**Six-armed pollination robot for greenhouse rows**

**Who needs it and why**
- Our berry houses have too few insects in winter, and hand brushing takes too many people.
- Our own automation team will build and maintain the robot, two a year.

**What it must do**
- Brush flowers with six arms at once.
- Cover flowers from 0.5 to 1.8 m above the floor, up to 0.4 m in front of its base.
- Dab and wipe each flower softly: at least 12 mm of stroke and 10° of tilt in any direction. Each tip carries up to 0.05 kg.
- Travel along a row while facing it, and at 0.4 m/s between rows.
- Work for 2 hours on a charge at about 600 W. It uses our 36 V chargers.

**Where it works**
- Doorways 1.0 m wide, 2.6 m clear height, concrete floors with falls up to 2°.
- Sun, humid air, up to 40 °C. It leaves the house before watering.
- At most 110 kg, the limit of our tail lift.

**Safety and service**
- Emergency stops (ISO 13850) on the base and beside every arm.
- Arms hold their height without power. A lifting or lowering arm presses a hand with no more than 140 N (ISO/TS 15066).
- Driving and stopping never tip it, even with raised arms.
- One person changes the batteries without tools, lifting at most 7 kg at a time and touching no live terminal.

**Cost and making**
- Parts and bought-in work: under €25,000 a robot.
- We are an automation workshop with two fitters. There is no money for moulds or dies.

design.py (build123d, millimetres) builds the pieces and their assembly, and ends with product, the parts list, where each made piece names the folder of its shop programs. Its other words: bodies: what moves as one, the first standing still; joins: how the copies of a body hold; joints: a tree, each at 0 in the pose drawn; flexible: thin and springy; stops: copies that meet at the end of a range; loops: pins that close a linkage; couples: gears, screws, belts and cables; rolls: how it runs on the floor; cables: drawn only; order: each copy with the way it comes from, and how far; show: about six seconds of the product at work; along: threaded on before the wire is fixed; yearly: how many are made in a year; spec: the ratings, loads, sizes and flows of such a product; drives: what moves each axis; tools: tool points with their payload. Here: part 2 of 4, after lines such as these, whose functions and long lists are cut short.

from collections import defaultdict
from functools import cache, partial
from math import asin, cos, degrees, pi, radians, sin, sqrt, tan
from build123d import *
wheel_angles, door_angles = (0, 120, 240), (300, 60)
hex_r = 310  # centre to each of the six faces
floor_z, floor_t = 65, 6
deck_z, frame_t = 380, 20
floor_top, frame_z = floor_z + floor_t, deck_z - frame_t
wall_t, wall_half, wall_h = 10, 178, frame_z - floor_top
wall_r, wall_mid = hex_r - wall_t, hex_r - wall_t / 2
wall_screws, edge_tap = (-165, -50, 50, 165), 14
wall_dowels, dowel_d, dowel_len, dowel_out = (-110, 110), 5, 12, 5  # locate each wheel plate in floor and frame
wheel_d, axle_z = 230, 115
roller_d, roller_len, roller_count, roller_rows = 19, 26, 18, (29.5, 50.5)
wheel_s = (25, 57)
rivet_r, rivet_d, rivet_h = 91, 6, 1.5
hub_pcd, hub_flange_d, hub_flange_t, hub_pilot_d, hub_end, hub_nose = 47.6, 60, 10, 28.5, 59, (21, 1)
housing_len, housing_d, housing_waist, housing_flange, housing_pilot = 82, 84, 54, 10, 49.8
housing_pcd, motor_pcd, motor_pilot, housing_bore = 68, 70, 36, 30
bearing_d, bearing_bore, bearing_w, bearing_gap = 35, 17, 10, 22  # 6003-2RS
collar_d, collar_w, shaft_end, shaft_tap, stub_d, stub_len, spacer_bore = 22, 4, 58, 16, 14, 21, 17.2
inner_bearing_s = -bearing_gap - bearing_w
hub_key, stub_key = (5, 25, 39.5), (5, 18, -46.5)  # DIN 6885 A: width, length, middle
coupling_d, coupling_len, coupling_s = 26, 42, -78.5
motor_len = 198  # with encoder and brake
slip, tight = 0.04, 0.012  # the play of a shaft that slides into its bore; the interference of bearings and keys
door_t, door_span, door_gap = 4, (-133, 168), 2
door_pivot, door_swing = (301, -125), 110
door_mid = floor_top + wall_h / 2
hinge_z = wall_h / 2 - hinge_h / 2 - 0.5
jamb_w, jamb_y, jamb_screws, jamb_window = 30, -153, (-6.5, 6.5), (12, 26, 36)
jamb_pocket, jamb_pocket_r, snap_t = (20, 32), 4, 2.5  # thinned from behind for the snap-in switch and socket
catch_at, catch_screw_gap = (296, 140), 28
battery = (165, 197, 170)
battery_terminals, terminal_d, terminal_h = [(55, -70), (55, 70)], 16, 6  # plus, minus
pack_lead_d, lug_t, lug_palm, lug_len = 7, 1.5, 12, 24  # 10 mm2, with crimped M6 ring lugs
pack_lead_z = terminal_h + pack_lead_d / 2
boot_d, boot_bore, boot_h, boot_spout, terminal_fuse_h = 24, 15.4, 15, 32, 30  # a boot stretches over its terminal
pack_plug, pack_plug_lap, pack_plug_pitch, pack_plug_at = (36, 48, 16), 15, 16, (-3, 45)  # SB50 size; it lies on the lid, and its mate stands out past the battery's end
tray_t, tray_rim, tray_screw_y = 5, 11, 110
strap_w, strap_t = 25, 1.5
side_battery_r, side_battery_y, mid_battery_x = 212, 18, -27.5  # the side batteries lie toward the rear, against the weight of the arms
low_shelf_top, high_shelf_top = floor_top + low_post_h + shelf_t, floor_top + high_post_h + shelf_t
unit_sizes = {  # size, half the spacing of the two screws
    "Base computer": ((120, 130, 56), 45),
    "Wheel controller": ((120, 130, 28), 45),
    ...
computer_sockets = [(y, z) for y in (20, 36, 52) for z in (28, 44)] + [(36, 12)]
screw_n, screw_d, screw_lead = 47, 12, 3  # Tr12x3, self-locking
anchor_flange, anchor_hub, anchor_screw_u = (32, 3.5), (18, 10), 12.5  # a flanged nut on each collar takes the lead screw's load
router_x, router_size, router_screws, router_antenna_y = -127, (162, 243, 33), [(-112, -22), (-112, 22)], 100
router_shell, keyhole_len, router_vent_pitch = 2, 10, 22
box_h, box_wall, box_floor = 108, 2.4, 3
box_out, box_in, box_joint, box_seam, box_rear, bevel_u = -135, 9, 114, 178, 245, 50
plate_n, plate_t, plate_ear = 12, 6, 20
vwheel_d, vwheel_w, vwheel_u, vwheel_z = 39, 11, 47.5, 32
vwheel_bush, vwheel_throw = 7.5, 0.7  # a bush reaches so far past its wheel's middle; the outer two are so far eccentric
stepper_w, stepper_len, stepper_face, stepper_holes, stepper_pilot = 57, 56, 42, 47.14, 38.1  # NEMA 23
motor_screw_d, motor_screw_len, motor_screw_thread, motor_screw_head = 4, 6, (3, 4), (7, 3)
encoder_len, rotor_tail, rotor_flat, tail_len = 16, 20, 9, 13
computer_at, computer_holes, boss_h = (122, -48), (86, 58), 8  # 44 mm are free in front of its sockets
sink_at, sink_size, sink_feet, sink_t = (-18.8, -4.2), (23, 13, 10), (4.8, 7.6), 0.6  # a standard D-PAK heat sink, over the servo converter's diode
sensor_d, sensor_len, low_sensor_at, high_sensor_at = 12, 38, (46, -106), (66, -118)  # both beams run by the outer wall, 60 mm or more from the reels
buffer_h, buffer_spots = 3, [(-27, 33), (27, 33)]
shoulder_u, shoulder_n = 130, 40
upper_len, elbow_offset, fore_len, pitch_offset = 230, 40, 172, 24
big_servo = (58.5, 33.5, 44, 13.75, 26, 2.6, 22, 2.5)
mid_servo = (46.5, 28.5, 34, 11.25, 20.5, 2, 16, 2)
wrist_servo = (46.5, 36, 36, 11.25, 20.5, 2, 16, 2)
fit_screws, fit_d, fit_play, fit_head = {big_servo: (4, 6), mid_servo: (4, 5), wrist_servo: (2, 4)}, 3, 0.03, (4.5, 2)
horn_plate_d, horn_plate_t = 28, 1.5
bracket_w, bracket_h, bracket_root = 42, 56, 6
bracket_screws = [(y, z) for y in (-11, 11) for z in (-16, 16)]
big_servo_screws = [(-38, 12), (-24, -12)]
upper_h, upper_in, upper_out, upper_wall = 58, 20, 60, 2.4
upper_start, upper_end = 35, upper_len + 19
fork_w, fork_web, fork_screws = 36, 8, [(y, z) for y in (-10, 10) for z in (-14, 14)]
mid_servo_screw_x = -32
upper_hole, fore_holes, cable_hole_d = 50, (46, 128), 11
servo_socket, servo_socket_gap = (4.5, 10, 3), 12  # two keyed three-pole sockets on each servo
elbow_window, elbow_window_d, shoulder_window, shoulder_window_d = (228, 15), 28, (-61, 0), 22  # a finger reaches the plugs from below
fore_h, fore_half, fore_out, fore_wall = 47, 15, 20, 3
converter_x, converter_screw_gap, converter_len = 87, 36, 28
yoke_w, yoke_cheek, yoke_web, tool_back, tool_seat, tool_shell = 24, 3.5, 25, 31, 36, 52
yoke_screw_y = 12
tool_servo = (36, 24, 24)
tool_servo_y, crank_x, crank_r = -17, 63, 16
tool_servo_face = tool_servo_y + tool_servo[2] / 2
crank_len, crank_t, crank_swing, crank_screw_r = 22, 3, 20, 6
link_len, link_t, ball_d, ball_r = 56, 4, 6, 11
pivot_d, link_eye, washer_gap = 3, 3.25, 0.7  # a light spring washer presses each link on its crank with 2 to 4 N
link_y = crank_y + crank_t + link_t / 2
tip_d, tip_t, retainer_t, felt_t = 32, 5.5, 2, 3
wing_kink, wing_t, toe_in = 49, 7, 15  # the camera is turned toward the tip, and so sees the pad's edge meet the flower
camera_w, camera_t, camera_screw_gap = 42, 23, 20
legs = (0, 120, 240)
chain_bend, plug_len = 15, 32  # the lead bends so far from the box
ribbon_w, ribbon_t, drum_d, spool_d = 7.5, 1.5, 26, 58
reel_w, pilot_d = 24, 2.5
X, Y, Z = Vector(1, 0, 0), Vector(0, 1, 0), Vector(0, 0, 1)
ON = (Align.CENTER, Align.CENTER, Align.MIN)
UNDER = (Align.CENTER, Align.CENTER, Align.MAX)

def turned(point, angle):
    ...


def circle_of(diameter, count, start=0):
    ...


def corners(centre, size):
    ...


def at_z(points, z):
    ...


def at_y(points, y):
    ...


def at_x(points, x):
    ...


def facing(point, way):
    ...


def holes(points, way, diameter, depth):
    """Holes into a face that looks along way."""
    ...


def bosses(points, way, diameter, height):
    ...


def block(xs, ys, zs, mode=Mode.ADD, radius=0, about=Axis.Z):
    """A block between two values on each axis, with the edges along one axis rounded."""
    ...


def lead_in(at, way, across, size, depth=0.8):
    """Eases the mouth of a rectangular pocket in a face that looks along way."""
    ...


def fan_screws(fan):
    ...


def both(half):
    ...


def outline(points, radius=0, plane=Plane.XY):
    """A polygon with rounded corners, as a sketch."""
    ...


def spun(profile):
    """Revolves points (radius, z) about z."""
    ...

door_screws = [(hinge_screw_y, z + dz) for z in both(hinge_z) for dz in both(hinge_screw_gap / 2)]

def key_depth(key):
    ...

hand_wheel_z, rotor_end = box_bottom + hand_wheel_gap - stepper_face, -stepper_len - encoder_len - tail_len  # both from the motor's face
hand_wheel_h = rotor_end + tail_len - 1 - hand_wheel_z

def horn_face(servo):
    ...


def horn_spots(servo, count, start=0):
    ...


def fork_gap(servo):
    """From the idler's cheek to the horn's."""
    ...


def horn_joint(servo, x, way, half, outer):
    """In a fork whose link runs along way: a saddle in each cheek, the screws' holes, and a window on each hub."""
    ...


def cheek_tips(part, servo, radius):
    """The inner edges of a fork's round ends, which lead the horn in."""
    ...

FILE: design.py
@cache
def make_shoulder_bracket():
    """Its origin lies on the shoulder axis."""
    root, (_, width, height, *_) = bevel_u - shoulder_u, big_servo
    with BuildPart() as part:
        block((root, -32), both(bracket_w / 2), both(bracket_h / 2), radius=2, about=Axis.X)
        block((-32, -19), both(bracket_w / 2), both(height / 2 - 1), radius=2, about=Axis.X)
        block((root + bracket_root, -19), both(width / 2 + 0.15), both(height / 2 + 0.2), Mode.SUBTRACT)
        lead_in((-19, 0, 0), X, Y, (width + 0.3, height))
        holes(at_x(corners((0, 0), (width + 0.3 - 5.6, height + 0.4 - 5.6)), -19), X, 8, -19 - root - bracket_root)  # the pocket is milled, so its corners are drilled out for the servo's edges
        holes(at_x(bracket_screws, root), -X, 4.5, bracket_root)
        holes([(root, 0, 0)], -X, 12, bracket_root)
        holes([(*shoulder_window, -bracket_h / 2)], -Z, shoulder_window_d, bracket_h / 2)
        holes(at_y(big_servo_screws, bracket_w / 2), Y, 2.9, bracket_w)
    return part.part


@cache
def make_shoulder_fork():
    with BuildPart() as part:
        Cylinder(fork_w / 2, upper_h)
        block((0, upper_start), both(fork_w / 2), both(upper_h / 2))
        block((-fork_w, upper_start - fork_web), both(fork_w), fork_gap(big_servo), Mode.SUBTRACT, 2, Axis.Y)
        chamfer(cheek_tips(part, big_servo, fork_w / 2), 0.6)
        horn_joint(big_servo, 0, 1, fork_w / 2, upper_h / 2)
        holes(at_x(fork_screws, upper_start), X, 3.4, fork_web)
    return part.part


@cache
def make_horn_plate():
    """Spreads the shoulder's screws over the printed cheek."""
    with BuildPart() as part:
        Cylinder(horn_plate_d / 2, horn_plate_t, align=ON)
        holes(at_z(horn_spots(big_servo, 8), horn_plate_t), Z, fit_d + 0.2, horn_plate_t)
        holes([(0, 0, horn_plate_t)], Z, big_servo[6] - 7, horn_plate_t)
    return part.part


def d_section(x, inset):
    """The upper arm's section: flat toward the forearm, round outside."""
    r = upper_h / 2 - inset
    with BuildSketch(Plane.YZ.offset(x)) as sketch:
        with BuildLine():
            Polyline((upper_out - inset - r, r), (inset - upper_in, r), (inset - upper_in, -r), (upper_out - inset - r, -r))
            ThreePointArc((upper_out - inset - r, -r), (upper_out - inset, 0), (upper_out - inset - r, r))
        make_face()
        fillet(sketch.vertices().group_by(Axis.X)[0], 2)
    return sketch.sketch


elbow_screw_y = -elbow_offset - mid_servo_screw_x
elbow_side_screws = [(upper_end, elbow_screw_y, z) for z in both(6)]
elbow_face_screws = [(upper_len + x, elbow_screw_y, -mid_servo[2] / 2 - 4.5) for x in both(11)]


@cache
def make_upper_arm():
    length, width, height, nose, *_ = mid_servo
    duct, tail, inside = upper_out - upper_h / 2 + 3, length - nose - elbow_offset + 0.15, both(upper_h / 2 - 1)
    with BuildPart() as part:
        extrude(d_section(upper_start, 0), upper_end - upper_start)
        extrude(d_section(upper_start, upper_wall), upper_end - upper_start, mode=Mode.SUBTRACT)
        block((upper_start, upper_start + 8), (1 - upper_in, duct), inside)
        block((upper_end - 3, upper_end), (1 - upper_in, duct), inside)
        block((2 * upper_len - upper_end, upper_end), (1 - upper_in, tail + 3), inside)  # the elbow servo's seat
        block((upper_len - width / 2 - 0.15, upper_len + width / 2 + 0.15), (-upper_in, tail), both(height / 2 + 0.15), Mode.SUBTRACT)
        lead_in((upper_len, -upper_in, 0), -Y, X, (width + 0.3, height + 0.3))
        block((upper_len - 7, upper_len + 7), (tail, tail + 3), both(12), Mode.SUBTRACT)  # its two plugs
        holes(at_x(fork_screws, upper_start), -X, 4, 7)
        holes(elbow_side_screws, X, 2.9, 5)
        holes([(x, y, -upper_h / 2) for x, y, _ in elbow_face_screws], -Z, 2.9, 12)
        holes(elbow_face_screws, Z, 5.2, 10)
        holes([(upper_hole, 0, upper_h / 2)], Z, cable_hole_d, upper_h)
        holes([(*elbow_window, -upper_h / 2)], -Z, elbow_window_d, upper_h / 2)
    return part.part


converter_y = fore_out - fore_wall - 5
converter_screws = [(converter_x + x, converter_y, -8) for x in both(converter_screw_gap / 2)]


@cache
def make_forearm():
    with BuildPart() as part:
        with BuildSketch():
            with Locations((fore_len / 2, 0)):
                SlotCenterToCenter(fore_len, 2 * fore_half)
            Polygon((30, 0), (fore_len - 8, 0), (fore_len - 8, fore_half), (fore_len - 16, fore_out), (33, fore_out), (30, fore_half), align=None)
        extrude(amount=fore_h / 2, both=True)
        block((-30, 22), both(30), fork_gap(mid_servo), Mode.SUBTRACT, 1.5, Axis.Y)
        block((fore_len - 27, fore_len + 30), both(30), fork_gap(wrist_servo), Mode.SUBTRACT, 1.5, Axis.Y)
        block((36, fore_len - 33), (-fore_half, fore_out - fore_wall), both(fore_h / 2 - fore_wall), Mode.SUBTRACT, 4, Axis.Y)
        chamfer(cheek_tips(part, mid_servo, fore_half) + cheek_tips(part, wrist_servo, fore_half), 0.6)
        bosses(converter_screws, Y, 6, 5)
        holes(converter_screws, -Y, 1.8, 6)
        horn_joint(mid_servo, 0, 1, fore_half, fore_h / 2)
        horn_joint(wrist_servo, fore_len, -1, fore_half, fore_h / 2)
        holes([(x, 2, fore_h / 2) for x in fore_holes], Z, cable_hole_d, fore_h)
    return part.part


yoke_half = horn_face(wrist_servo) + yoke_cheek


@cache
def make_wrist_yoke():
    """z is the pitch axis."""
    with BuildPart() as part:
        Cylinder(yoke_w / 2, 2 * yoke_half)
        block((0, tool_back), both(yoke_w / 2), both(yoke_half))
        block((-yoke_w, yoke_web), both(yoke_w), fork_gap(wrist_servo), Mode.SUBTRACT, 2, Axis.Y)
        chamfer(cheek_tips(part, wrist_servo, yoke_w / 2), 0.4)
        horn_joint(wrist_servo, 0, 1, yoke_w / 2, yoke_half)
        holes([(tool_back, 0, z) for z in both(yoke_screw_y)], X, 3.4, tool_back - yoke_web)
    return part.part


def round_tool(points):
    """Points (y, z) of one leg, repeated for all three."""
    return [turned(p, leg) for leg in legs for p in points]


tool_servo_ys, tool_servo_zs = (tool_servo_face - tool_servo[2], tool_servo_face), (crank_r - tool_servo[1] / 2, crank_r + tool_servo[1] / 2)
tool_socket_at, tool_socket = (tool_servo_y - 6, crank_r + 4), 10  # a window on each servo's two sockets
tool_front, tool_cap_t, tool_cap_lip, tool_screw_seat = tool_seat + tool_servo[0], 11, 3, 5
tool_post_d, tool_post_end = 10, tool_front - 0.1  # the cap meets the servos first, and then the post between them
wing = Pos(tool_back + wing_t, wing_kink, 0) * Rot(0, 0, -toe_in)
camera_frame = wing * Pos(0, camera_w / 2, 0)
camera_screws = [(-wing_t, 0, z) for z in both(camera_screw_gap / 2)]


@cache
def make_tool_housing():
    (y0, y1), (z0, z1), (y, z) = tool_servo_ys, tool_servo_zs, tool_socket_at
    wing_end = [tuple((wing * Pos(x, camera_w)).position)[:2] for x in (0, -wing_t)]
    with BuildPart() as part:
        extrude(outline([(tool_back, 20), (tool_back + wing_t, 20), (tool_back + wing_t, wing_kink), *wing_end, (tool_back, wing_kink + 1)]), camera_w / 2, both=True)  # the camera's wing
        fillet([e for e in part.edges().filter_by(Plane.XY) if e.center().Y > wing_kink + camera_w - 3], 3)
        extrude(outline(round_tool([(y1 + 2, z1 + 2), (y0 - 2, z1 + 2), (y0 - 2, z0 - 2)]), 2, Plane.YZ.offset(tool_back)), tool_shell - tool_back)
        for leg in legs:
            with Locations(Rot(leg, 0, 0)):
                block((tool_seat, tool_shell), (y0 - 0.15, y1 + 0.15), (z0 - 0.15, z1 + 0.15), Mode.SUBTRACT)
                lead_in((tool_shell, tool_servo_y, crank_r), X, Y, (y1 - y0 + 0.3, z1 - z0 + 0.3), 0.4)
                block((tool_back, tool_seat), (y - tool_socket / 2, y + tool_socket / 2), (z - tool_socket / 2, z + tool_socket / 2), Mode.SUBTRACT, 1, Axis.X)
                holes([(tool_shell - 1, tool_servo_y, z1 + 2)], Z, 5, 2)
        bosses([(tool_shell, 0, 0)], X, tool_post_d, tool_post_end - tool_shell)
        holes([(tool_post_end, 0, 0)], X, 4, 7)
        holes([(tool_back, y, 0) for y in both(yoke_screw_y)], -X, 4, tool_seat - tool_back)
        with Locations(camera_frame):
            holes(camera_screws, -X, 3.4, wing_t)
    return part.part


@cache
def make_tool_cap():
    """One screw in the middle draws it onto the noses of the three servos, and clamps them in their pockets."""
    (y0, y1), (z0, z1) = tool_servo_ys, tool_servo_zs
    with BuildPart() as part:
        extrude(outline(round_tool([(y1, 11), (y1, z1 + 2), (y0 - 2, z1 + 2), (y0 - 2, z0)]), 1.5, Plane.YZ), tool_cap_t)
        chamfer(part.faces().sort_by(Axis.X)[-1].edges(), 1)
        for leg in legs:
            with Locations(Rot(leg, 0, 0)):
                block((-tool_cap_lip, 0), (y0, y1 - 2), (z1 + 0.15, z1 + 2))
                block((-tool_cap_lip, 0), (y0 - 2, y0 - 0.15), (z0 + 2, z1))
                holes([(tool_cap_t / 2, tool_servo_y, z1 + 2)], Z, 3, 4)
        holes([(tool_cap_t, 0, 0)], X, 3.4, tool_cap_t)
        holes([(tool_cap_t, 0, 0)], X, 6.4, tool_cap_t - tool_screw_seat)
    return part.part


@cache
def make_crank():
    """z is the servo's axis; the horn lies at z = 0."""
    with BuildPart() as part:
        with BuildSketch():
            Circle(8.5)
            Polygon((2, -7), (crank_len, -3.5), (crank_len, 3.5), (2, 7), align=None)
        extrude(amount=crank_t)
        bosses([(crank_len, 0, crank_t)], -Z, 7, 7)
        holes([(crank_len, 0, crank_t)], Z, 2.1, 7)
        holes([(0, y, crank_t) for y in both(crank_screw_r)], Z, 2.4, crank_t)
    return part.part


@cache
def make_link():
    """From its eye along x to its ball."""
    with BuildPart() as part:
        with BuildSketch():
            Circle(4.2)
            Polygon((0, -3.6), (20, -3.2), (link_len - 11, -2), (link_len - 11, 2), (20, 3.2), (0, 3.6), align=None)
        extrude(amount=link_t / 2, both=True)
        with Locations(facing((link_len - 11, 0, 0), X)):
            Cone(1.9, 1.15, 9, align=ON)
        with Locations((link_len, 0, 0)):
            Sphere(ball_d / 2, rotation=(0, 90, 0))
        holes([(0, 0, link_t / 2)], Z, link_eye, link_t)
    return part.part


ball_spots = [turned((ball_r, -link_y), leg) for leg in legs]


@cache
def make_tip():
    """z is the tool's axis; the balls' centres lie at z = 0."""
    with BuildPart() as part:
        Cylinder(tip_d / 2, tip_t, align=ON)
        chamfer(part.edges().sort_by(Axis.Z)[-1], 1)
        with Locations(*ball_spots):
            Sphere(ball_d / 2 + 0.12, mode=Mode.SUBTRACT)
        holes([(0, 0, 0)], -Z, 1.8, tip_t)
    return part.part


@cache
def make_ball_retainer():
    with BuildPart() as part:
        Cylinder(tip_d / 2, retainer_t, align=UNDER)
        with Locations(*ball_spots):
            Sphere(ball_d / 2 + 0.12, mode=Mode.SUBTRACT)
        for leg in legs:
            flare = [(ball_r, -2.3), (ball_r + 1.5, -2.3), (tip_d / 2 + 1, -5), (tip_d / 2 + 1, 5), (ball_r + 1.5, 2.3), (ball_r, 2.3)]
            extrude(outline([turned((x, y - link_y), leg) for x, y in flare]), -retainer_t, mode=Mode.SUBTRACT)
        holes([(0, 0, 0)], Z, 2.5, retainer_t)
    return part.part


@cache
def make_felt_pad():
    with BuildPart() as part:
        Cylinder(tip_d / 2 - 1.5, felt_t, align=ON)
    return part.part


# ================================================================ bought pieces
@cache
def make_screw(name):
    """A standard screw, by its name; its origin lies where the head bears."""
    standard, size = name.split()
    d, length = map(float, size.lstrip("M").split("x"))
    tip = [(0, -length), (0.38 * d, -length), (d / 2, 0.12 * d - length)]
    if standard == "ISO4762":
        r, top = {2: 1.9, 2.5: 2.25, 3: 2.75, 4: 3.5, 5: 4.25, 6: 5}[d], d
        head = [(d / 2, 0), (r, 0), (r, 0.9 * top), (r - 0.08 * d, top)]
    elif standard == "ISO10642":
        top = 0
        head = [(d / 2, -0.62 * d), (1.12 * d, 0)]
    else:
        r, top = 0.95 * d, {"ISO7380": 0.55, "ISO7045": 0.8, "TAPPING": 0.83}[standard] * d
        head = [(d / 2, 0), (r, 0), (r, 0.3 * top), (0.8 * r, 0.7 * top), (0.5 * r, top)]
        if standard == "TAPPING":
            tip = [(0, -length), (0.1 * d, -length), (d / 2, 0.8 * d - length)]
    with BuildPart() as part:
        spun([*tip, *head, (0, top)])
        with BuildSketch(Plane.XY.offset(top)):
            RegularPolygon((0.42 if standard == "ISO4762" else 0.32) * d, 6, major_radius=False)
        extrude(amount=-0.4 * d, mode=Mode.SUBTRACT)
    return part.part


@cache
def tube(outer, bore, z0, z1):
    with BuildPart() as part:
        bosses([(0, 0, z0)], Z, outer, z1 - z0)
        if bore:
            holes([(0, 0, z1)], Z, bore, z1 - z0)
    return part.part


@cache
def make_nut(across, bore, height):
    with BuildPart() as part:
        with BuildSketch():
            RegularPolygon(across / 2, 6, major_radius=False)
            Circle(bore / 2, mode=Mode.SUBTRACT)
        extrude(amount=height)
    return part.part


@cache
def make_lock_nut():
    with BuildPart() as part:
        add(make_nut(7, 4, 3.2))
        spun([(2, 3.2), (3.3, 3.2), (2.8, 5), (2, 5)])
    return part.part


@cache
def make_key(key):
    with BuildPart() as part:
        with BuildSketch(Plane.YZ):
            SlotOverall(key[1], key[0], rotation=90)
        extrude(amount=key[0])
    return part.part


@cache
def make_slot_nut():
    """Its face lies under the slot's lips."""
    with BuildPart() as part:
        extrude(outline([(-2.9, 1.2), (-2.9, 0), (-5, 0), (-5, -1.6), (-2.7, -3.9), (2.7, -3.9), (5, -1.6), (5, 0), (2.9, 0), (2.9, 1.2)], plane=Plane.XZ), 6, both=True)
        holes([(0, 0, 1.2)], Z, 5, 5.1)
    return part.part


@cache
def make_anchor_nut():
    (flange_d, flange_t), (hub_d, hub_h) = anchor_flange, anchor_hub
    with BuildPart() as part:
        spun([(screw_d / 2, 0), (flange_d / 2, 0), (flange_d / 2, flange_t), (hub_d / 2, flange_t), (hub_d / 2, hub_h), (screw_d / 2, hub_h)])
        holes([(u, 0, flange_t) for u in both(anchor_screw_u)], Z, 3.4, flange_t)
    return part.part


roller_r = (wheel_d - roller_d) / 2


@cache
def make_wheel_disc():
    """Two dished aluminium discs, each with a riveted lug between every two rollers."""
    middle, (s0, s1) = sum(roller_rows) / 2, wheel_s
    half = [(30, 11), (79, 11), (84, 4), (95, 4), (95, 17), (86, 17), (80, 13), (30, 13)]
    with BuildPart() as part:
        spun([(hub_pilot_d / 2 + 0.05, s0), (30, s0), (30, s1), (hub_pilot_d / 2 + 0.05, s1)])
        for way, row, start in ((-1, roller_rows[0], 0), (1, roller_rows[1], 180 / roller_count)):
            spun([(r, middle + way * s) for r, s in half])
            with Locations((0, 0, row)), PolarLocations(0, roller_count, start + 180 / roller_count):
                block((88, roller_r + 7), both(3.4), both(6.4), radius=6, about=Axis.Y)
            bosses(at_z(circle_of(2 * rivet_r, roller_count, start + 180 / roller_count), middle + way * 17), Z * way, rivet_d, rivet_h)
            with Locations((0, 0, row)):
                Torus(roller_r + 0.5, 1.6, mode=Mode.SUBTRACT)
        holes(at_z(circle_of(hub_pcd, 6, 30), s1), Z, 5.5, s1 - s0)
    return part.part


@cache
def make_roller_ring():
    """One row of rubber rollers on its wire axle."""
    end = sqrt((wheel_d / 2) ** 2 - (roller_len / 2) ** 2) - roller_r
    with BuildPart() as roller:
        with BuildSketch():
            with BuildLine():
                ThreePointArc((end, -roller_len / 2), (roller_d / 2, 0), (end, roller_len / 2))
                Polyline((end, roller_len / 2), (0, roller_len / 2), (0, -roller_len / 2), (end, -roller_len / 2))
            make_face()
        revolve(axis=Axis.Y)
    with BuildPart() as part:
        Torus(roller_r + 0.5, 1.5)
        with PolarLocations(roller_r, roller_count):
            add(roller.part)
    return part.part


@cache
def make_gear_motor():
    with BuildPart() as part:
        block(both(31), both(31), (-8, 0), radius=6)
        spun([(0, 3), (motor_pilot / 2 - 0.05, 3), (motor_pilot / 2 - 0.05, -4), (28, -4), (28, -68), (26, -70), (26, -152), (21, -154), (21, -motor_len), (0, -motor_len)])
        holes(at_z(circle_of(motor_pcd, 4, 45), 0), Z, 5.5, 8)
        holes([(0, 0, 3)], Z, stub_d + 0.1, 23)
    return part.part


@cache
def make_gear_motor_shaft():
    with BuildPart() as part:
        bosses([(0, 0, -20)], Z, stub_d - slip, 44)
        with Locations((stub_d / 2 - key_depth(stub_key), 0, 13.5)):
            add(make_key(stub_key))
    return part.part


@cache
def make_battery():
    with BuildPart() as part:
        block(both(battery[0] / 2), both(battery[1] / 2), (0, battery[2]), radius=5)
        bosses(at_z(battery_terminals, battery[2]), Z, terminal_d, terminal_h)
        holes(at_z(battery_terminals, battery[2] + terminal_h), Z, 6, 10)
    return part.part


@cache
def make_battery_strap():
    """Round the battery and its tray's middle bar; z = 0 is the tray's underside."""
    w, low, high = battery[0] / 2, strap_t + 0.5, tray_t + battery[2]
    with BuildPart() as part:
        block(both(w + strap_t), both(strap_w / 2), (low - strap_t, high + strap_t), radius=strap_t, about=Axis.Y)
        block(both(w), both(strap_w / 2), (low, high), Mode.SUBTRACT)
    return part.part


@cache
def make_terminal_boot():
    """Pushed down over post, lug and bolt; the lead leaves by its spout, along y."""
    r = pack_lead_d / 2 + 0.1
    with BuildPart() as part:
        spun([(0, 0), (boot_d / 2, 0), (boot_d / 2, boot_h - 3), (boot_d / 2 - 3, boot_h), (0, boot_h)])
        block(both(r + 2), (0, boot_spout), (0, pack_lead_z))
        bosses([(0, 0, pack_lead_z)], Y, 2 * r + 3.6, boot_spout)
        holes([(0, 0, 0)], -Z, boot_bore, boot_h - 2)
        block(both(r), (0, boot_spout), (0, pack_lead_z), Mode.SUBTRACT)
        holes([(0, boot_spout, pack_lead_z)], Y, 2 * r, boot_spout)
    return part.part


@cache
def make_ring_lug():
    """Its palm lies on the post at z = 0; its barrel points along y."""
    r = pack_lead_d / 2
    with BuildPart() as part:
        Cylinder(lug_palm / 2, lug_t, align=ON)
        block(both(r - 0.5), (0, lug_len / 2), (0, lug_t))
        bosses([(0, lug_len, r)], -Y, pack_lead_d - 0.2, lug_len / 2 + 2)
        holes([(0, 0, lug_t)], Z, 6.4, lug_t)
    return part.part


@cache
def make_terminal_fuse():
    """Its stud goes into the battery's terminal, and its skirt reaches down over that; on top it has a like terminal."""
    with BuildPart() as part:
        block(both(boot_d / 2), both(boot_d / 2), (1 - terminal_h, terminal_fuse_h - terminal_h), radius=4)
        holes([(0, 0, 1 - terminal_h)], -Z, terminal_d + 1, terminal_h - 1)
        bosses([(0, 0, 0)], -Z, 6, 8)
        bosses([(0, 0, terminal_fuse_h)], -Z, terminal_d, terminal_h)
        holes([(0, 0, terminal_fuse_h)], Z, 6, 10)
    return part.part


@cache
def make_pack_plug():
    """One of two like halves: its leads enter at y = 0, and its tongue laps over the other's."""
    w, l, h = pack_plug
    with BuildPart() as part:
        block(both(w / 2), (0, l), both(h / 2), radius=2, about=Axis.Y)
        block(both(w / 2), (l - pack_plug_lap, l), (0, h / 2), Mode.SUBTRACT)
        holes([(x, 0, 0) for x in both(pack_plug_pitch / 2)], -Y, pack_lead_d + 2, 3)
    return part.part


@cache
def make_diode_sink():
    """Folded copper sheet: a tunnel over the diode, a foot on each side of it, and two wings."""
    (width, length, height), (inner, outer) = sink_size, sink_feet
    with BuildPart() as part:
        block(both(width / 2), both(length / 2), (0, height))
        block(both(inner), both(length / 2), (0, height - sink_t), mode=Mode.SUBTRACT)
        for side in (-1, 1):
            block(sorted((side * (inner + sink_t), side * (outer - sink_t))), both(length / 2), (sink_t, height), mode=Mode.SUBTRACT)
            block(sorted((side * outer, side * width / 2)), both(length / 2), (0, height - sink_t), mode=Mode.SUBTRACT)
    return part.part


@cache
def make_fan(fan):
    """Frame, hub, struts and guard rings; it blows toward its face at z = 0."""
    size, depth, _, hole = fan
    with BuildPart() as part:
        block(both(size / 2), both(size / 2), (0, depth), radius=size / 20)
        holes([(0, 0, depth)], Z, size - 4, depth)
        bosses([(0, 0, 2)], Z, 0.4 * size, depth - 2)
        with PolarLocations(0, 2, angular_range=180):
            block(both(size / 2 - 1), both(1), (depth - 2, depth))
        for ring in range(round(0.4 * size) + 14, size - 10, 14):
            add(tube(ring + 1.5, ring - 1.5, depth - 1.5, depth))
        holes(at_z(fan_screws(fan), depth), Z, hole, depth)
    return part.part


@cache
def make_dowel():
    r = dowel_d / 2
    with BuildPart() as part:
        spun([(0, 0), (r - 0.5, 0), (r, 0.5), (r, dowel_len - 0.5), (r - 0.5, dowel_len), (0, dowel_len)])
    return part.part


@cache
def make_hex_bolt(d, length):
    across, head = {4: (7, 2.8), 6: (10, 4)}[d]
    with BuildPart() as part:
        add(make_nut(across, d, head))
        spun([(0, -length), (0.38 * d, -length), (d / 2, 0.12 * d - length), (d / 2, head), (0, head)])
    return part.part


@cache
def make_shelf_unit(name):
    """A cased unit on two feet"""
    (w, l, h), half = unit_sizes[name]
    with BuildPart() as part:
        bosses([(0, y, 0) for y in both(half)], Z, 14, 5)
        if name == "Contactor":  # a can with two covered studs and its coil's socket
            block(both(w / 2), both(l / 2), (5, 12), radius=5)
            bosses([(0, 0, 12)], Z, w - 2, h - 20)
            bosses([(x, 11, h - 8) for x in both(12)] + [(12, -10, h - 8)], Z, 10, 8)
        elif name in ("Fuse block", "Safety relay"):  # a cover between two terminal strips
            block(both(w / 2), both(l / 2), (5, h - 8), radius=5)
            for xs in ((2 - w / 2, -9), both(7), (9, w / 2 - 2)):
                block(xs, both(l / 2 - 2), (h - 8, h), radius=2)
        else:  # cooling ribs
            block(both(w / 2), both(l / 2), (5, h), radius=5)
            for k in range(-int(w / 30), int(w / 30) + 1):
                block((8 * k - 2, 8 * k + 2), both(l / 2 - 8), (h - 3, h), Mode.SUBTRACT)
        if name == "Base computer":  # supply, network and USB sockets
            for y, z in computer_sockets:
                block((-w / 2, 1 - w / 2), (y - 6, y + 6), (z - 5, z + 5), Mode.SUBTRACT)
        holes([(0, y, 0) for y in both(half)], -Z, 4, 9)
    return part.part


@cache
def make_jamb_unit():
    """A snap-in rocker switch or charge socket."""
    w, h, _ = jamb_window
    with BuildPart() as part:
        block(both(w / 2 + 1.5), both(h / 2 + 1.5), (0, 1.5), radius=1)
        block(both(w / 2 - 0.1), both(h / 2 - 0.1), (-24, 0))
        extrude(outline([(-h / 2 - 0.7, -snap_t), (h / 2 + 0.7, -snap_t), (h / 2 - 0.2, -snap_t - 5), (0.2 - h / 2, -snap_t - 5)], plane=Plane.YZ), 3, both=True)
        block(both(w / 2 - 1.5), both(h / 2 - 2), (0.7, 1.5), Mode.SUBTRACT)
    return part.part


@cache
def make_door_catch():
    with BuildPart() as part:
        block((-8, hex_r - door_t - 1 - catch_at[0]), both(10), (0, 16), radius=1)
        block(both(6), both(catch_screw_gap / 2 + 5), (0, 3), radius=3)
        holes([(0, y, 3) for y in both(catch_screw_gap / 2)], Z, 3.4, 3)
    return part.part


@cache
def make_striker():
    with BuildPart() as part:
        block((-1, 0), both(12), both(6))
    return part.part


@cache
def make_stop_head(thread, cap, height):
    """A mushroom button; its neck bears on the panel at z = 0."""
    with BuildPart() as part:
        spun([(0, -14), (thread / 2, -14), (thread / 2, 0), (thread / 2 + 3, 0), (thread / 2 + 3, 0.3 * height), (thread / 2, 0.35 * height), (thread / 2, 0.6 * height),
              (cap / 2, 0.6 * height), (cap / 2, 0.8 * height), (0.4 * cap, 0.93 * height), (0.2 * cap, height), (0, height)])
    return part.part


@cache
def make_stop_block(thread, length):
    with BuildPart() as part:
        bosses([(0, 0, 0)], -Z, thread + 8, 6)
        block(both(thread / 2 + 3), both(thread / 2 + 2), (-length, -6), radius=2)
        holes([(0, 0, 0)], Z, thread, 13)
    return part.part


@cache
def make_lidar():
    with BuildPart() as part:
        spun([(0, 0), (51.6, 0), (51.6, 14), (47, 14), (47, 50), (51.6, 50), (51.6, 70), (49.6, 72), (0, 72)])
        holes([(0, 0, 0)], -Z, 6.35, 8)
    return part.part


@cache
def make_grommet(hole, wall, bore):
    """Split, to close round a lead that has its plugs on; its lip springs out behind the wall."""
    r = hole / 2
    with BuildPart() as part:
        spun([(bore / 2, 1.2), (r + 0.8, 1.2), (r + 1.5, 0), (r, 0), (r, -wall), (r + 0.8, -wall), (r - 0.8, -wall - 2), (bore / 2, -wall - 2)])
    return part.part


@cache
def make_cable_clip():
    with BuildPart() as part:
        block(both(6), both(5), (0, 1))
        block(both(3), both(3), (1, 6), radius=1.5, about=Axis.X)
        holes([(3, 0, 3)], X, 3.6, 6)
    return part.part


@cache
def make_tripod_screw():
    with BuildPart() as part:
        spun([(0, -12), (3.175, -12), (3.175, 0), (4.75, 0), (4.75, 6), (0, 6)])
    return part.part


@cache
def make_bar_camera(length, height, depth, lenses, screw_y, screw):
    """A stereo or depth camera: its back lies at z = 0 and it looks along z."""
    with BuildPart() as part:
        block(both(height / 2), both(length / 2), (0, depth), radius=height / 2 - 1)
        fillet(part.faces().sort_by(Axis.Z)[-1].edges(), 5)
        holes([(0, y, depth) for y in lenses], Z, 0.5 * height, 2)
        block((height / 2 - 1, height / 2), both(length / 2 - 24), (7, 9), Mode.SUBTRACT)
        block((-height / 2, 1 - height / 2), both(length / 2 - 24), (7, 9), Mode.SUBTRACT)
        holes([(0, y, 0) for y in both(screw_y)], -Z, screw, 6)
    return part.part


@cache
def make_router():
    """It hangs by the two keyholes in its underside"""
    w, l, h = router_size
    with BuildPart() as part:
        block(both(w / 2), both(l / 2), (0, h), radius=12)
        chamfer(part.faces().sort_by(Axis.Z)[0].edges() + part.faces().sort_by(Axis.Z)[-1].edges(), 3)
        with BuildSketch(Plane.XY.offset(h / 2 - 1.5)):
            RectangleRounded(w + 2, l + 2, 12)
            RectangleRounded(w - 5, l - 5, 9.5, mode=Mode.SUBTRACT)
        extrude(amount=3, mode=Mode.SUBTRACT)  # the waist between the two shells
        with Locations((0, 0, 0), (0, 0, h - 2.5)):  # vents along the upper and the lower edges
            with GridLocations(router_vent_pitch, l - 5, 6, 2):
                block(both(8), both(2.5), (0, 2.5), Mode.SUBTRACT)
            with GridLocations(w - 5, router_vent_pitch, 2, 9):
                block(both(2.5), both(8), (0, 2.5), Mode.SUBTRACT)
        bosses(at_z(corners((0, 0), (w - 26, l - 26)), 0), -Z, 12, 1)  # feet
        for y in (-70, -52, -34, 30, 48, 66):  # network sockets
            block((w / 2 - 8, w / 2), (y - 7, y + 7), (6, 18), Mode.SUBTRACT)
        holes([(w / 2, y, 20) for y in (-router_antenna_y, 0, router_antenna_y)], X, 6.35, 8)
        with Locations(*[(x - router_x, y) for x, y in router_screws]):
            block((-2.2, keyhole_len), both(2.2), (0, router_shell), Mode.SUBTRACT, 2)
            block((-4.4, keyhole_len), both(3.7), (router_shell, router_shell + 3.2), Mode.SUBTRACT)
            holes([(keyhole_len, 0, 0)], -Z, 9, router_shell + 3.2)
    return part.part


@cache
def make_antenna(length, root, d, lean):
    """A swivel antenna: it screws on along z, and its whip points along y."""
    with BuildPart() as part:
        bosses([(0, 0, 0)], Z, d, root + d / 2)
        with Locations(Pos(0, 0, root) * Rot(lean - 90, 0, 0) * Pos(0, 0, -d / 2 - 1)):
            Cone(d / 2 + 0.5, 0.32 * d, length, align=ON)
            if length > 150:  # grip rings above the knuckle
                for z in (40, 48, 56):
                    add(tube(d + 2, d - 2.2, z, z + 1), mode=Mode.SUBTRACT)
        if length > 150:
            bosses([(0, 0, 0)], -Z, 6.35, 7)
        else:
            holes([(0, 0, 0)], -Z, 6.35, 8)
    return part.part


@cache
def make_antenna_jack():
    with BuildPart() as part:
        spun([(0, -9), (2, -9), (2, -3), (4.6, -3), (4.6, 0), (3.175, 0), (3.175, 9), (0, 9)])
    return part.part


@cache
def make_v_wheel():
    """An acetal wheel on two ball bearings; z = 0 is its middle."""
    r, w = vwheel_d / 2, vwheel_w / 2
    with BuildPart() as part:
        spun([(4.03, 1 - w), (11, 1 - w), (11, -w), (r - w + 2.45, -w), (r, -2.45), (r, 2.45), (r - w + 2.45, w), (11, w), (11, w - 1), (4.03, w - 1)])
    return part.part


@cache
def make_v_wheel_bush(throw):
    """The inner two are plain and are the carriage's datum. A spanner turns the eccentric outer two until the wheels press on the rail; the screws then lock them."""
    w = vwheel_w / 2 - 0.95
    with BuildPart() as part:
        spun([(0, -vwheel_bush), (6.5, -vwheel_bush), (6.5, -w), (4, -w), (4, w), (6, w), (6, plate_n), (0, plate_n)])
        if throw:
            with BuildSketch(Plane.XY.offset(plate_n)):
                RegularPolygon(6.5, 6, major_radius=False)
            extrude(amount=-6)
        holes([(throw, 0, plate_n)], Z, 5.1, plate_n + vwheel_bush)
    return part.part


@cache
def make_stepper():
    """Its mounting face lies at z = 0; the hollow encoder sits on its tail."""
    spots = corners((0, 0), (stepper_holes, stepper_holes))
    with BuildPart() as part:
        block(both(stepper_w / 2), both(stepper_w / 2), (-stepper_len, 0), radius=4)
        for x, y in spots:
            block((x - 5.5, x + 5.5), (y - 5.5, y + 5.5), (-stepper_len, -5), Mode.SUBTRACT)
        bosses([(0, 0, 0)], Z, stepper_pilot, 1.6)
        bosses([(0, 0, -stepper_len)], -Z, 46, encoder_len)
        holes(at_z(spots, 0), Z, 5, 5)
        holes([(0, 0, 1.6)], Z, rotor_tail + 0.1, stepper_len + encoder_len + 1.6)
        holes([(0, 0, -10)], Z, 36.2, 36)
    return part.part


@cache
def make_stepper_rotor():
    """Its hollow tail stands out of the encoder, and has a flat."""
    r = rotor_tail / 2
    with BuildPart() as part:
        spun([(screw_d / 2, 1), (r, 1), (r, -10.05), (18, -10.05), (18, -45.95), (r, -45.95), (r, rotor_end), (screw_d / 2, rotor_end)])
        block((rotor_flat, r), both(r), (rotor_end, hand_wheel_z + hand_wheel_h - 1), Mode.SUBTRACT)
    return part.part

@cache
def make_motor_screw():
    """Its shoulder seats on the insert, at z = 0."""
    r, top, (thread_d, thread_len), (head_d, head_h) = motor_screw_d / 2, motor_screw_len, motor_screw_thread, motor_screw_head
    with BuildPart() as part:
        spun([(0, -thread_len), (thread_d / 2 - 0.3, -thread_len), (thread_d / 2, 0.3 - thread_len), (thread_d / 2, 0), (r, 0), (r, top), (head_d / 2, top), (head_d / 2, top + head_h - 0.3),
              (head_d / 2 - 0.3, top + head_h), (0, top + head_h)])
        with BuildSketch(Plane.XY.offset(top + head_h)):
            RegularPolygon(1.25, 6, major_radius=False)
        extrude(amount=-2, mode=Mode.SUBTRACT)
    return part.part


@cache
def make_stepper_driver():
    """Its back lies at y = 0."""
    with BuildPart() as part:
        block(both(43), (0, 21), both(27), radius=2, about=Axis.Y)
        for z in range(-20, 21, 8):
            block(both(30), (17, 21), (z - 2, z + 2), Mode.SUBTRACT)
        holes(at_y(corners((0, 0), (76, 38)), 0), -Y, 3, 7)
    return part.part


@cache
def make_arm_computer():
    with BuildPart() as part:
        block(both(50), both(40), (0, 1.6), radius=3)
        block((-33, 33), (-20, 22), (1.6, 27))  # module, heat sink and fan
        holes([(0, 1, 27)], Z, 36, 5)
        for x in (-27, -9, 9, 27):  # supply, USB and network sockets
            block((x - 7.5, x + 7.5), (-40, -24), (1.6, 16))
        holes(at_z(corners((0, 0), computer_holes), 1.6), Z, 3.2, 1.6)
    return part.part


@cache
def make_home_sensor():
    with BuildPart() as part:
        r = sensor_d / 2
        spun([(0, -box_floor), (r, -box_floor), (r, 0), (r + 2.5, 0), (r + 2.5, 3), (r, 3), (r, sensor_len), (0, sensor_len)])
    return part.part


@cache
def make_buffer():
    with BuildPart() as part:
        Cone(4.2, 5, buffer_h, align=UNDER)
    return part.part


def servo_body(servo):
    length, width, height, nose, *_ = servo
    block((nose - length, nose), both(width / 2), both(height / 2), radius=3)
    output_room(servo)


def output_room(servo):
    holes([(0, 0, servo[2] / 2)], Z, 8.1, servo[2])


def servo_sockets(face):
    """Two sockets, one beside the other along the face's y."""
    with Locations(*[face.location * Pos(0, y) for y in both(servo_socket_gap / 2)]):
        Box(*servo_socket, align=UNDER, mode=Mode.SUBTRACT)


big_servo_taps = [((x, s * big_servo[1] / 2, z), (0, s, 0)) for x, z in big_servo_screws for s in (-1, 1)]
mid_servo_taps = [((mid_servo_screw_x, mid_servo[1] / 2, z), (0, 1, 0)) for z in both(6)] + [((mid_servo_screw_x, y, -mid_servo[2] / 2), (0, 0, -1)) for y in both(11)]


@cache
def make_servo_case(servo):
    with BuildPart() as part:
        servo_body(servo)
        servo_sockets(Plane((servo[3] - servo[0], 0, 0), Y, -X))
        for point, way in big_servo_taps if servo == big_servo else mid_servo_taps:
            holes([point], way, 2.5, 5)
    return part.part


@cache
def make_wrist_case():
    """Two servos in one case: yaw about z, pitch about y."""
    length, width, height, nose, *_ = wrist_servo
    with BuildPart() as part:
        block((-nose, length - nose), both(width / 2), both(height / 2))
        chamfer(part.edges(), 1.5)
        output_room(wrist_servo)
        servo_sockets(Plane((pitch_offset, 0, -height / 2), X, -Z))
        with Locations(Pos(pitch_offset, 0, 0) * Rot(90, 0, 0)):
            output_room(wrist_servo)
    return part.part


@cache
def make_servo_output(servo):
    """Horn, shaft and idler."""
    face, neck, r, hub = horn_face(servo), servo[2] / 2 + 0.05, servo[4] / 2, servo[6] / 2 - 4
    with BuildPart() as part:
        spun([(0, -face), (r, -face), (r, -neck), (4, -neck), (4, neck), (r, neck), (r, face), (0, face)])
        for way in (1, -1):
            holes(at_z(horn_spots(servo, 8), way * face), Z * way, servo[7], face - neck)
            holes([(0, 0, way * face)], Z * way, hub, 1)
    return part.part


def fit_thread(servo):
    return servo[5] - 0.5


@cache
def make_fit_screw(servo):
    """Its shoulder seats on the horn, at z = 0."""
    r, thread, top, (head_d, head_h) = (fit_d - fit_play) / 2, servo[7] / 2, fit_screws[servo][1], fit_head
    with BuildPart() as part:
        spun([(0, -fit_thread(servo)), (thread - 0.2, -fit_thread(servo)), (thread, 0.2 - fit_thread(servo)), (thread, 0), (r, 0), (r, top), (head_d / 2, top), (head_d / 2, top + head_h - 0.3),
              (head_d / 2 - 0.3, top + head_h), (0, top + head_h)])
        with BuildSketch(Plane.XY.offset(top + head_h)):
            RegularPolygon(1, 6, major_radius=False)
        extrude(amount=-1.3, mode=Mode.SUBTRACT)
    return part.part


@cache
def make_tool_servo():
    """In the frame of its leg."""
    y, z = tool_socket_at
    with BuildPart() as part:
        block((tool_seat, tool_front), tool_servo_ys, tool_servo_zs, radius=1.5, about=Axis.Y)
        holes([(crank_x, tool_servo_face, crank_r)], Y, 6.1, 8)
        for dz in both(2.3):  # its two sockets
            block((tool_seat, tool_seat + 3), (y - 4.2, y + 4.2), (z + dz - 2, z + dz + 2), Mode.SUBTRACT)
    return part.part


@cache
def make_tool_horn():
    with BuildPart() as part:
        spun([(0, -11), (3, -11), (3, -2.9), (8.5, -2.9), (8.5, 0), (0, 0)])
        holes([(0, y, 0) for y in both(crank_screw_r)], Z, 2, 2.9)
    return part.part


pivot_shoulder = link_t + washer_gap


@cache
def make_pivot_screw():
    r = pivot_d / 2
    with BuildPart() as part:
        spun([(0, -6), (1, -6), (1.25, -5.5), (1.25, 0), (r, 0), (r, pivot_shoulder), (2.75, pivot_shoulder), (2.75, pivot_shoulder + 1.4), (2, pivot_shoulder + 2), (0, pivot_shoulder + 2)])
    return part.part


@cache
def make_tool_camera():
    with BuildPart() as part:
        block((0, camera_t), both(camera_w / 2), both(camera_w / 2), radius=4, about=Axis.X)
        block((camera_t - 1, camera_t), both(camera_w / 2 - 1.5), both(camera_w / 2 - 1.5), Mode.SUBTRACT, 3, Axis.X)
        holes([(0, 0, z) for z in both(camera_screw_gap / 2)], -X, 3, 4.5)
    return part.part


@cache
def make_camera_glass():
    with BuildPart() as part:
        block((camera_t - 1, camera_t), both(camera_w / 2 - 1.5), both(camera_w / 2 - 1.5), radius=3, about=Axis.X)
        holes([(camera_t, 0, z) for z in both(9)], X, 9, 0.5)
    return part.part


@cache
def make_camera_plug():
    with BuildPart() as part:
        block((3, 11), both(7), (-camera_w / 2 - 16, -camera_w / 2), radius=2)
        bosses([(7, 0, -camera_w / 2 - 16)], -Z, 7, 7)
    return part.part


@cache
def make_converter():
    """Potted, with two ears."""
    with BuildPart() as part:
        block(both(21.5), both(10.5), (0, 1.6))
        block(both(converter_len / 2), both(10.5), (1.6, 12), radius=2)
        holes([(x, 0, 1.6) for x in both(converter_screw_gap / 2)], Z, 2.6, 1.6)
    return part.part


@cache
def make_reel():
    """A spring reel that takes up the slack of the power lead; x is its axis."""
    with BuildPart() as part:
        block(both(reel_w / 2), both(32), both(35), radius=27, about=Axis.X)
        fillet(part.faces().filter_by(Axis.X).edges(), 6)
        block(both(ribbon_w + 0.5), both(40), both(40), Mode.SUBTRACT)
        bosses([(-ribbon_w - 0.5, 0, 0)], X, spool_d - 2 * ribbon_t, 2 * ribbon_w + 1)
    return part.part


@cache
def make_power_plug():
    """A mated XT60 pair, along z."""
    with BuildPart() as part:
        extrude(outline([(-8, -4), (5.5, -4), (8, -1.5), (8, 1.5), (5.5, 4), (-8, 4)], 1), plug_len / 2, both=True)
        with Locations((0, 0, 0), (0, 0, plug_len / 4), (0, 0, -plug_len / 4)), GridLocations(1, 8, 1, 2):  # the seam, and the edges of the two solder covers
            Box(16, 0.8, 0.6, mode=Mode.SUBTRACT)
    return part.part


# ================================================================ where each copy goes, and in what order
places, bodies = defaultdict(list), defaultdict(list, base=[])
joins, joints, loops, couples, stops, drives, tools, cables, order = ([] for _ in range(9))
HERE = Location()


def point(frame, at=(0, 0, 0)):
    return [round(v, 3) for v in (frame * Pos(at)).position]


def heading(frame, way):
    return [round(v, 6) for v in ((frame * Pos(way)).position - frame.position).normalized()]


def put(piece, place, body="base"):
    """Places one more copy of a piece, and gives its name."""
    places[piece].append(place)
    bodies[body].append(f"{piece}-{len(places[piece])}")
    return bodies[body][-1]


def fit(steps, copies, frame=HERE, way=Z, travel=60):
    """A step of the assembly: the copies come from that way."""
    steps.append({"put": copies, "from": heading(frame, way), "travel": travel} if steps else {"put": copies})
    return copies


def mount(steps, piece, place, body="base", frame=HERE, way=Z, travel=60):
    return fit(steps, [put(piece, place, body)], frame, way, travel)[0]


def fasten(steps, piece, frame, points, way, body="base"):
    """Screws whose heads look along way."""
    length = float(piece.split("x")[-1])
    return fit(steps, [put(piece, frame * facing(p, way), body) for p in points], frame, way, length + 2)


def inserts(steps, piece, host, frame, points, way, body="base"):
    joins.extend([copy, host, "press"] for copy in fasten(steps, piece, frame, points, way, body))


def grommet(steps, piece, host, frame, body="base"):
    """Pushed into a wall that looks along the frame's z."""
    joins.append([mount(steps, piece, frame, body, frame, Z, 25), host, "snap"])


def fit_group(steps, name, group, frame=HERE, way=Z, travel=60):
    """What was built aside goes in as one."""
    order.append({"group": name, "steps": group})
    fit(steps, ["@" + name], frame, way, travel)


def follow_path(steps, frame, *moves):
    """The last step takes several straight moves, listed from its place outward."""
    steps[-1] = {"put": steps[-1]["put"], "path": [[round(v * move.length, 3) for v in heading(frame, move)] for move in moves]}


def hinge(name, on, moves, frame, axis=Z, limits=None, now=0, **words):
    joints.append({"name": name, "type": "hinge", "on": on, "moves": moves, "at": point(frame), "axis": heading(frame, axis), **({"range": [v - now for v in limits]} if limits else {}), **words})


def drive(joint, by, rated, peak, speed, brake=False):
    drives.append({"joint": joint, "by": by, "rated": rated, "peak": peak, "speed": speed, "brake": brake})


def wheel_frame(angle):
    """z is the axle, from the wheel plate's inner face outward."""
    return Rot(0, 0, angle) * Pos(wall_r, 0, axle_z) * Rot(0, 90, 0)


def upright(angle, r, y, z):
    """For a plate that stands on a face of the hexagon."""
    return Rot(0, 0, angle) * Plane((r, y, z), Y, X).location


def build_wheel_drive(steps, angle, name):
    axle, body, own, shaft_steps = wheel_frame(angle), f"{name} wheel", [], []
    plate = mount(own, "Wheel plate", upright(angle, wall_r, 0, floor_top))
    for z, way in ((floor_top - dowel_out, -Z), (frame_z + dowel_out - dowel_len, Z)):
        dowels = fit(own, [put("Dowel", Rot(0, 0, angle) * Pos(wall_mid, t, z)) for t in wall_dowels], way=way, travel=dowel_len)
        joins.extend([dowel, plate, "press"] for dowel in dowels)
    housing = mount(own, "Bearing housing", axle, "base", axle, -Z)
    fasten(own, "Countersunk screw M6x20", axle, at_z(circle_of(housing_pcd, 4, 45), wall_t), Z)
    shaft = mount(shaft_steps, "Wheel shaft", axle, body)

    def bearing(into, s):
        rings = fit(into, [put("Bearing inner ring", axle * Pos(0, 0, s), body), put("Bearing outer ring", axle * Pos(0, 0, s))], axle, Z, 110)
        joins.extend([[rings[0], shaft, "press"], [rings[1], housing, "press"]])

    def key(into, piece, size, shaft_d):
        joins.append([mount(into, piece, axle * Pos(shaft_d / 2 - key_depth(size), 0, size[2]), body, axle, X, 20), shaft, "press"])

    bearing(shaft_steps, inner_bearing_s)
    mount(shaft_steps, "Bearing spacer", axle * Pos(0, 0, -bearing_gap), body, axle, Z, 100)
    key(shaft_steps, "Coupling key", stub_key, stub_d)
    fit_group(own, f"{name} shaft", shaft_steps, axle, -Z, 150)
    bearing(own, 0)
    mount(own, "Coupling", axle * Pos(0, 0, coupling_s), body, axle, -Z)
    tail = axle * Pos(0, 0, -housing_len)
    drive(body, fit(own, [put("Gear motor", tail), put("Gear motor shaft", tail, body)], axle, -Z), 12, 36, 264, True)
    fasten(own, "Cap screw M5x16", tail, at_z(circle_of(motor_pcd, 4, 45), -8), -Z)
    key(own, "Hub key", hub_key, bearing_bore)
    mount(own, "Wheel hub", axle, body, axle)
    mount(own, "Shaft washer", axle * Pos(0, 0, hub_end), body, axle)
    # This screw, the wheel's six and the housing's four are set with thread locker, which no join names
    fasten(own, "Button screw M6x16", axle, [(0, 0, hub_end + 2)], Z, body)
    rows = [put("Roller ring", axle * Pos(0, 0, s) * Rot(0, 0, k * 180 / roller_count), body) for k, s in enumerate(roller_rows)]
    fit(own, [put("Wheel disc", axle, body), *rows], axle)
    fasten(own, "Button screw M5x40", axle, at_z(circle_of(hub_pcd, 6, 30), wheel_s[1]), Z, body)
    fit_group(steps, f"{name} drive", own)
    follow_path(steps, HERE, Z * (dowel_out + 1), Vector(heading(axle, Z)) * 310)
    fasten(steps, "Cap screw M5x16", Rot(0, 0, angle), [(wall_mid, t, floor_z) for t in wall_screws], -Z)
    hinge(body, "base", body, axle)


def build_tray(steps, frame, screw):
    """A battery's tray, laid over its open strap."""
    tray = mount(steps, "Battery tray", frame * Rot(0, 0, 90))
    fasten(steps, screw, frame, [(0, y, tray_t) for y in both(tray_screw_y)], Z)
    return tray


def terminal_frame(k, pole):
    """Where a boot stands, with y along its lead, toward the lid's middle. The pack's plus has the main fuse under it."""
    x, y = battery_terminals[pole]
    return battery_frames[k] * Pos(x, y, tray_t + battery[2] + terminal_fuse_h * (k == pole == 0)) * Rot(0, 0, 180 * (y > 0))


def pack_plug_frames(k):
    """The battery's half, with y toward the battery's end, and the harness's half."""
    end = plug_ends[k]
    half = battery_frames[k] * Pos(pack_plug_at[0], end * pack_plug_at[1], tray_t + battery[2] + pack_plug[2] / 2) * Rot(0, 0, 180 * (end < 0))
    return half, half * Pos(0, 2 * pack_plug[1] - pack_plug_lap, 0) * Rot(180, 0, 0)


def fit_battery(steps, k, tray):
    """Its two short leads are bolted on at the bench, under their boots; in the bay it is only strapped down and plugged in."""
    frame, own, terminals = battery_frames[k], [], [terminal_frame(k, pole) for pole in (0, 1)]
    hosts = 2 * [mount(own, "Battery", frame * Pos(0, 0, tray_t))]
    battery_copy = hosts[1]
    if not k:
        hosts[0] = mount(own, "Terminal fuse", terminals[0] * Pos(0, 0, terminal_h - terminal_fuse_h))
    for terminal, host in zip(terminals, hosts):
        mount(own, "Ring lug", terminal * Pos(0, 0, terminal_h))
        fasten(own, "Hex bolt M6x10", terminal, [(0, 0, terminal_h + lug_t)], Z)
        joins.append([mount(own, "Terminal boot", terminal), host, "press"])
    # The harness's half is pushed in last, through the door; it is listed with its mate
    plug, _ = fit(own, [put(piece, half) for piece, half in zip(("Battery plug", "Harness plug"), pack_plug_frames(k))])
    joins.append([plug, battery_copy, "glue"])
    fit_group(steps, f"battery {k + 1}", own, travel=300)
    strap = put("Battery strap", frame)
    steps.append({"put": [strap], "in_place": "tied"})
    joins.extend([strap, held, "tie"] for held in (battery_copy, tray))


def build_door(steps, angle, name, jamb):
    body, own = f"{name} door", []
    frame = Rot(0, 0, angle) * Pos(0, 0, door_mid) * Rot(0 if name == "left" else 180, 0, 0)
    down = -1 if name == "left" else 1
    door = mount(own, "Door", frame * upright(0, hex_r - door_t, 0, 0), body)
    fit(own, [put("Hinge block", frame * Pos(*door_pivot, z), body) for z in both(hinge_z)], frame, -X)
    fasten(own, "Tapping screw 2.9x13", frame, at_x(door_screws, hex_r), X, body)
    striker = mount(own, "Striker", frame * Pos(hex_r - door_t, catch_at[1], down * (wall_h / 2 - 9)), body, frame, -X)
    joins.append([striker, door, "glue"])
    fit_group(steps, body, own, frame, X)
    x, y, _ = point(frame, (*door_pivot, 0))
    # The ends of two screws are its pivots, so it can be taken off
    fasten(steps, "Cap screw M5x20", HERE, [(x, y, floor_z)], -Z)
    fasten(steps, "Countersunk screw M5x30", HERE, [(x, y, deck_z)], Z)
    hinge(body, "base", body, frame * Pos(*door_pivot, 0), -Z, (0, door_swing))
    stops.extend([{"joint": body, "at": 0, "between": [striker, f"Door catch-{1 if name == 'left' else 2}"]}, {"joint": body, "at": door_swing, "between": [door, jamb]}])


battery_frames = [Rot(0, 0, a) * Pos(side_battery_r, side * side_battery_y, floor_top) for a, side in zip(door_angles, (1, -1))] + [Pos(mid_battery_x, 0, low_shelf_top)]
plug_ends = (-1, 1, -1)  # left, right and middle battery: the end at which a hand reaches its plug through a door
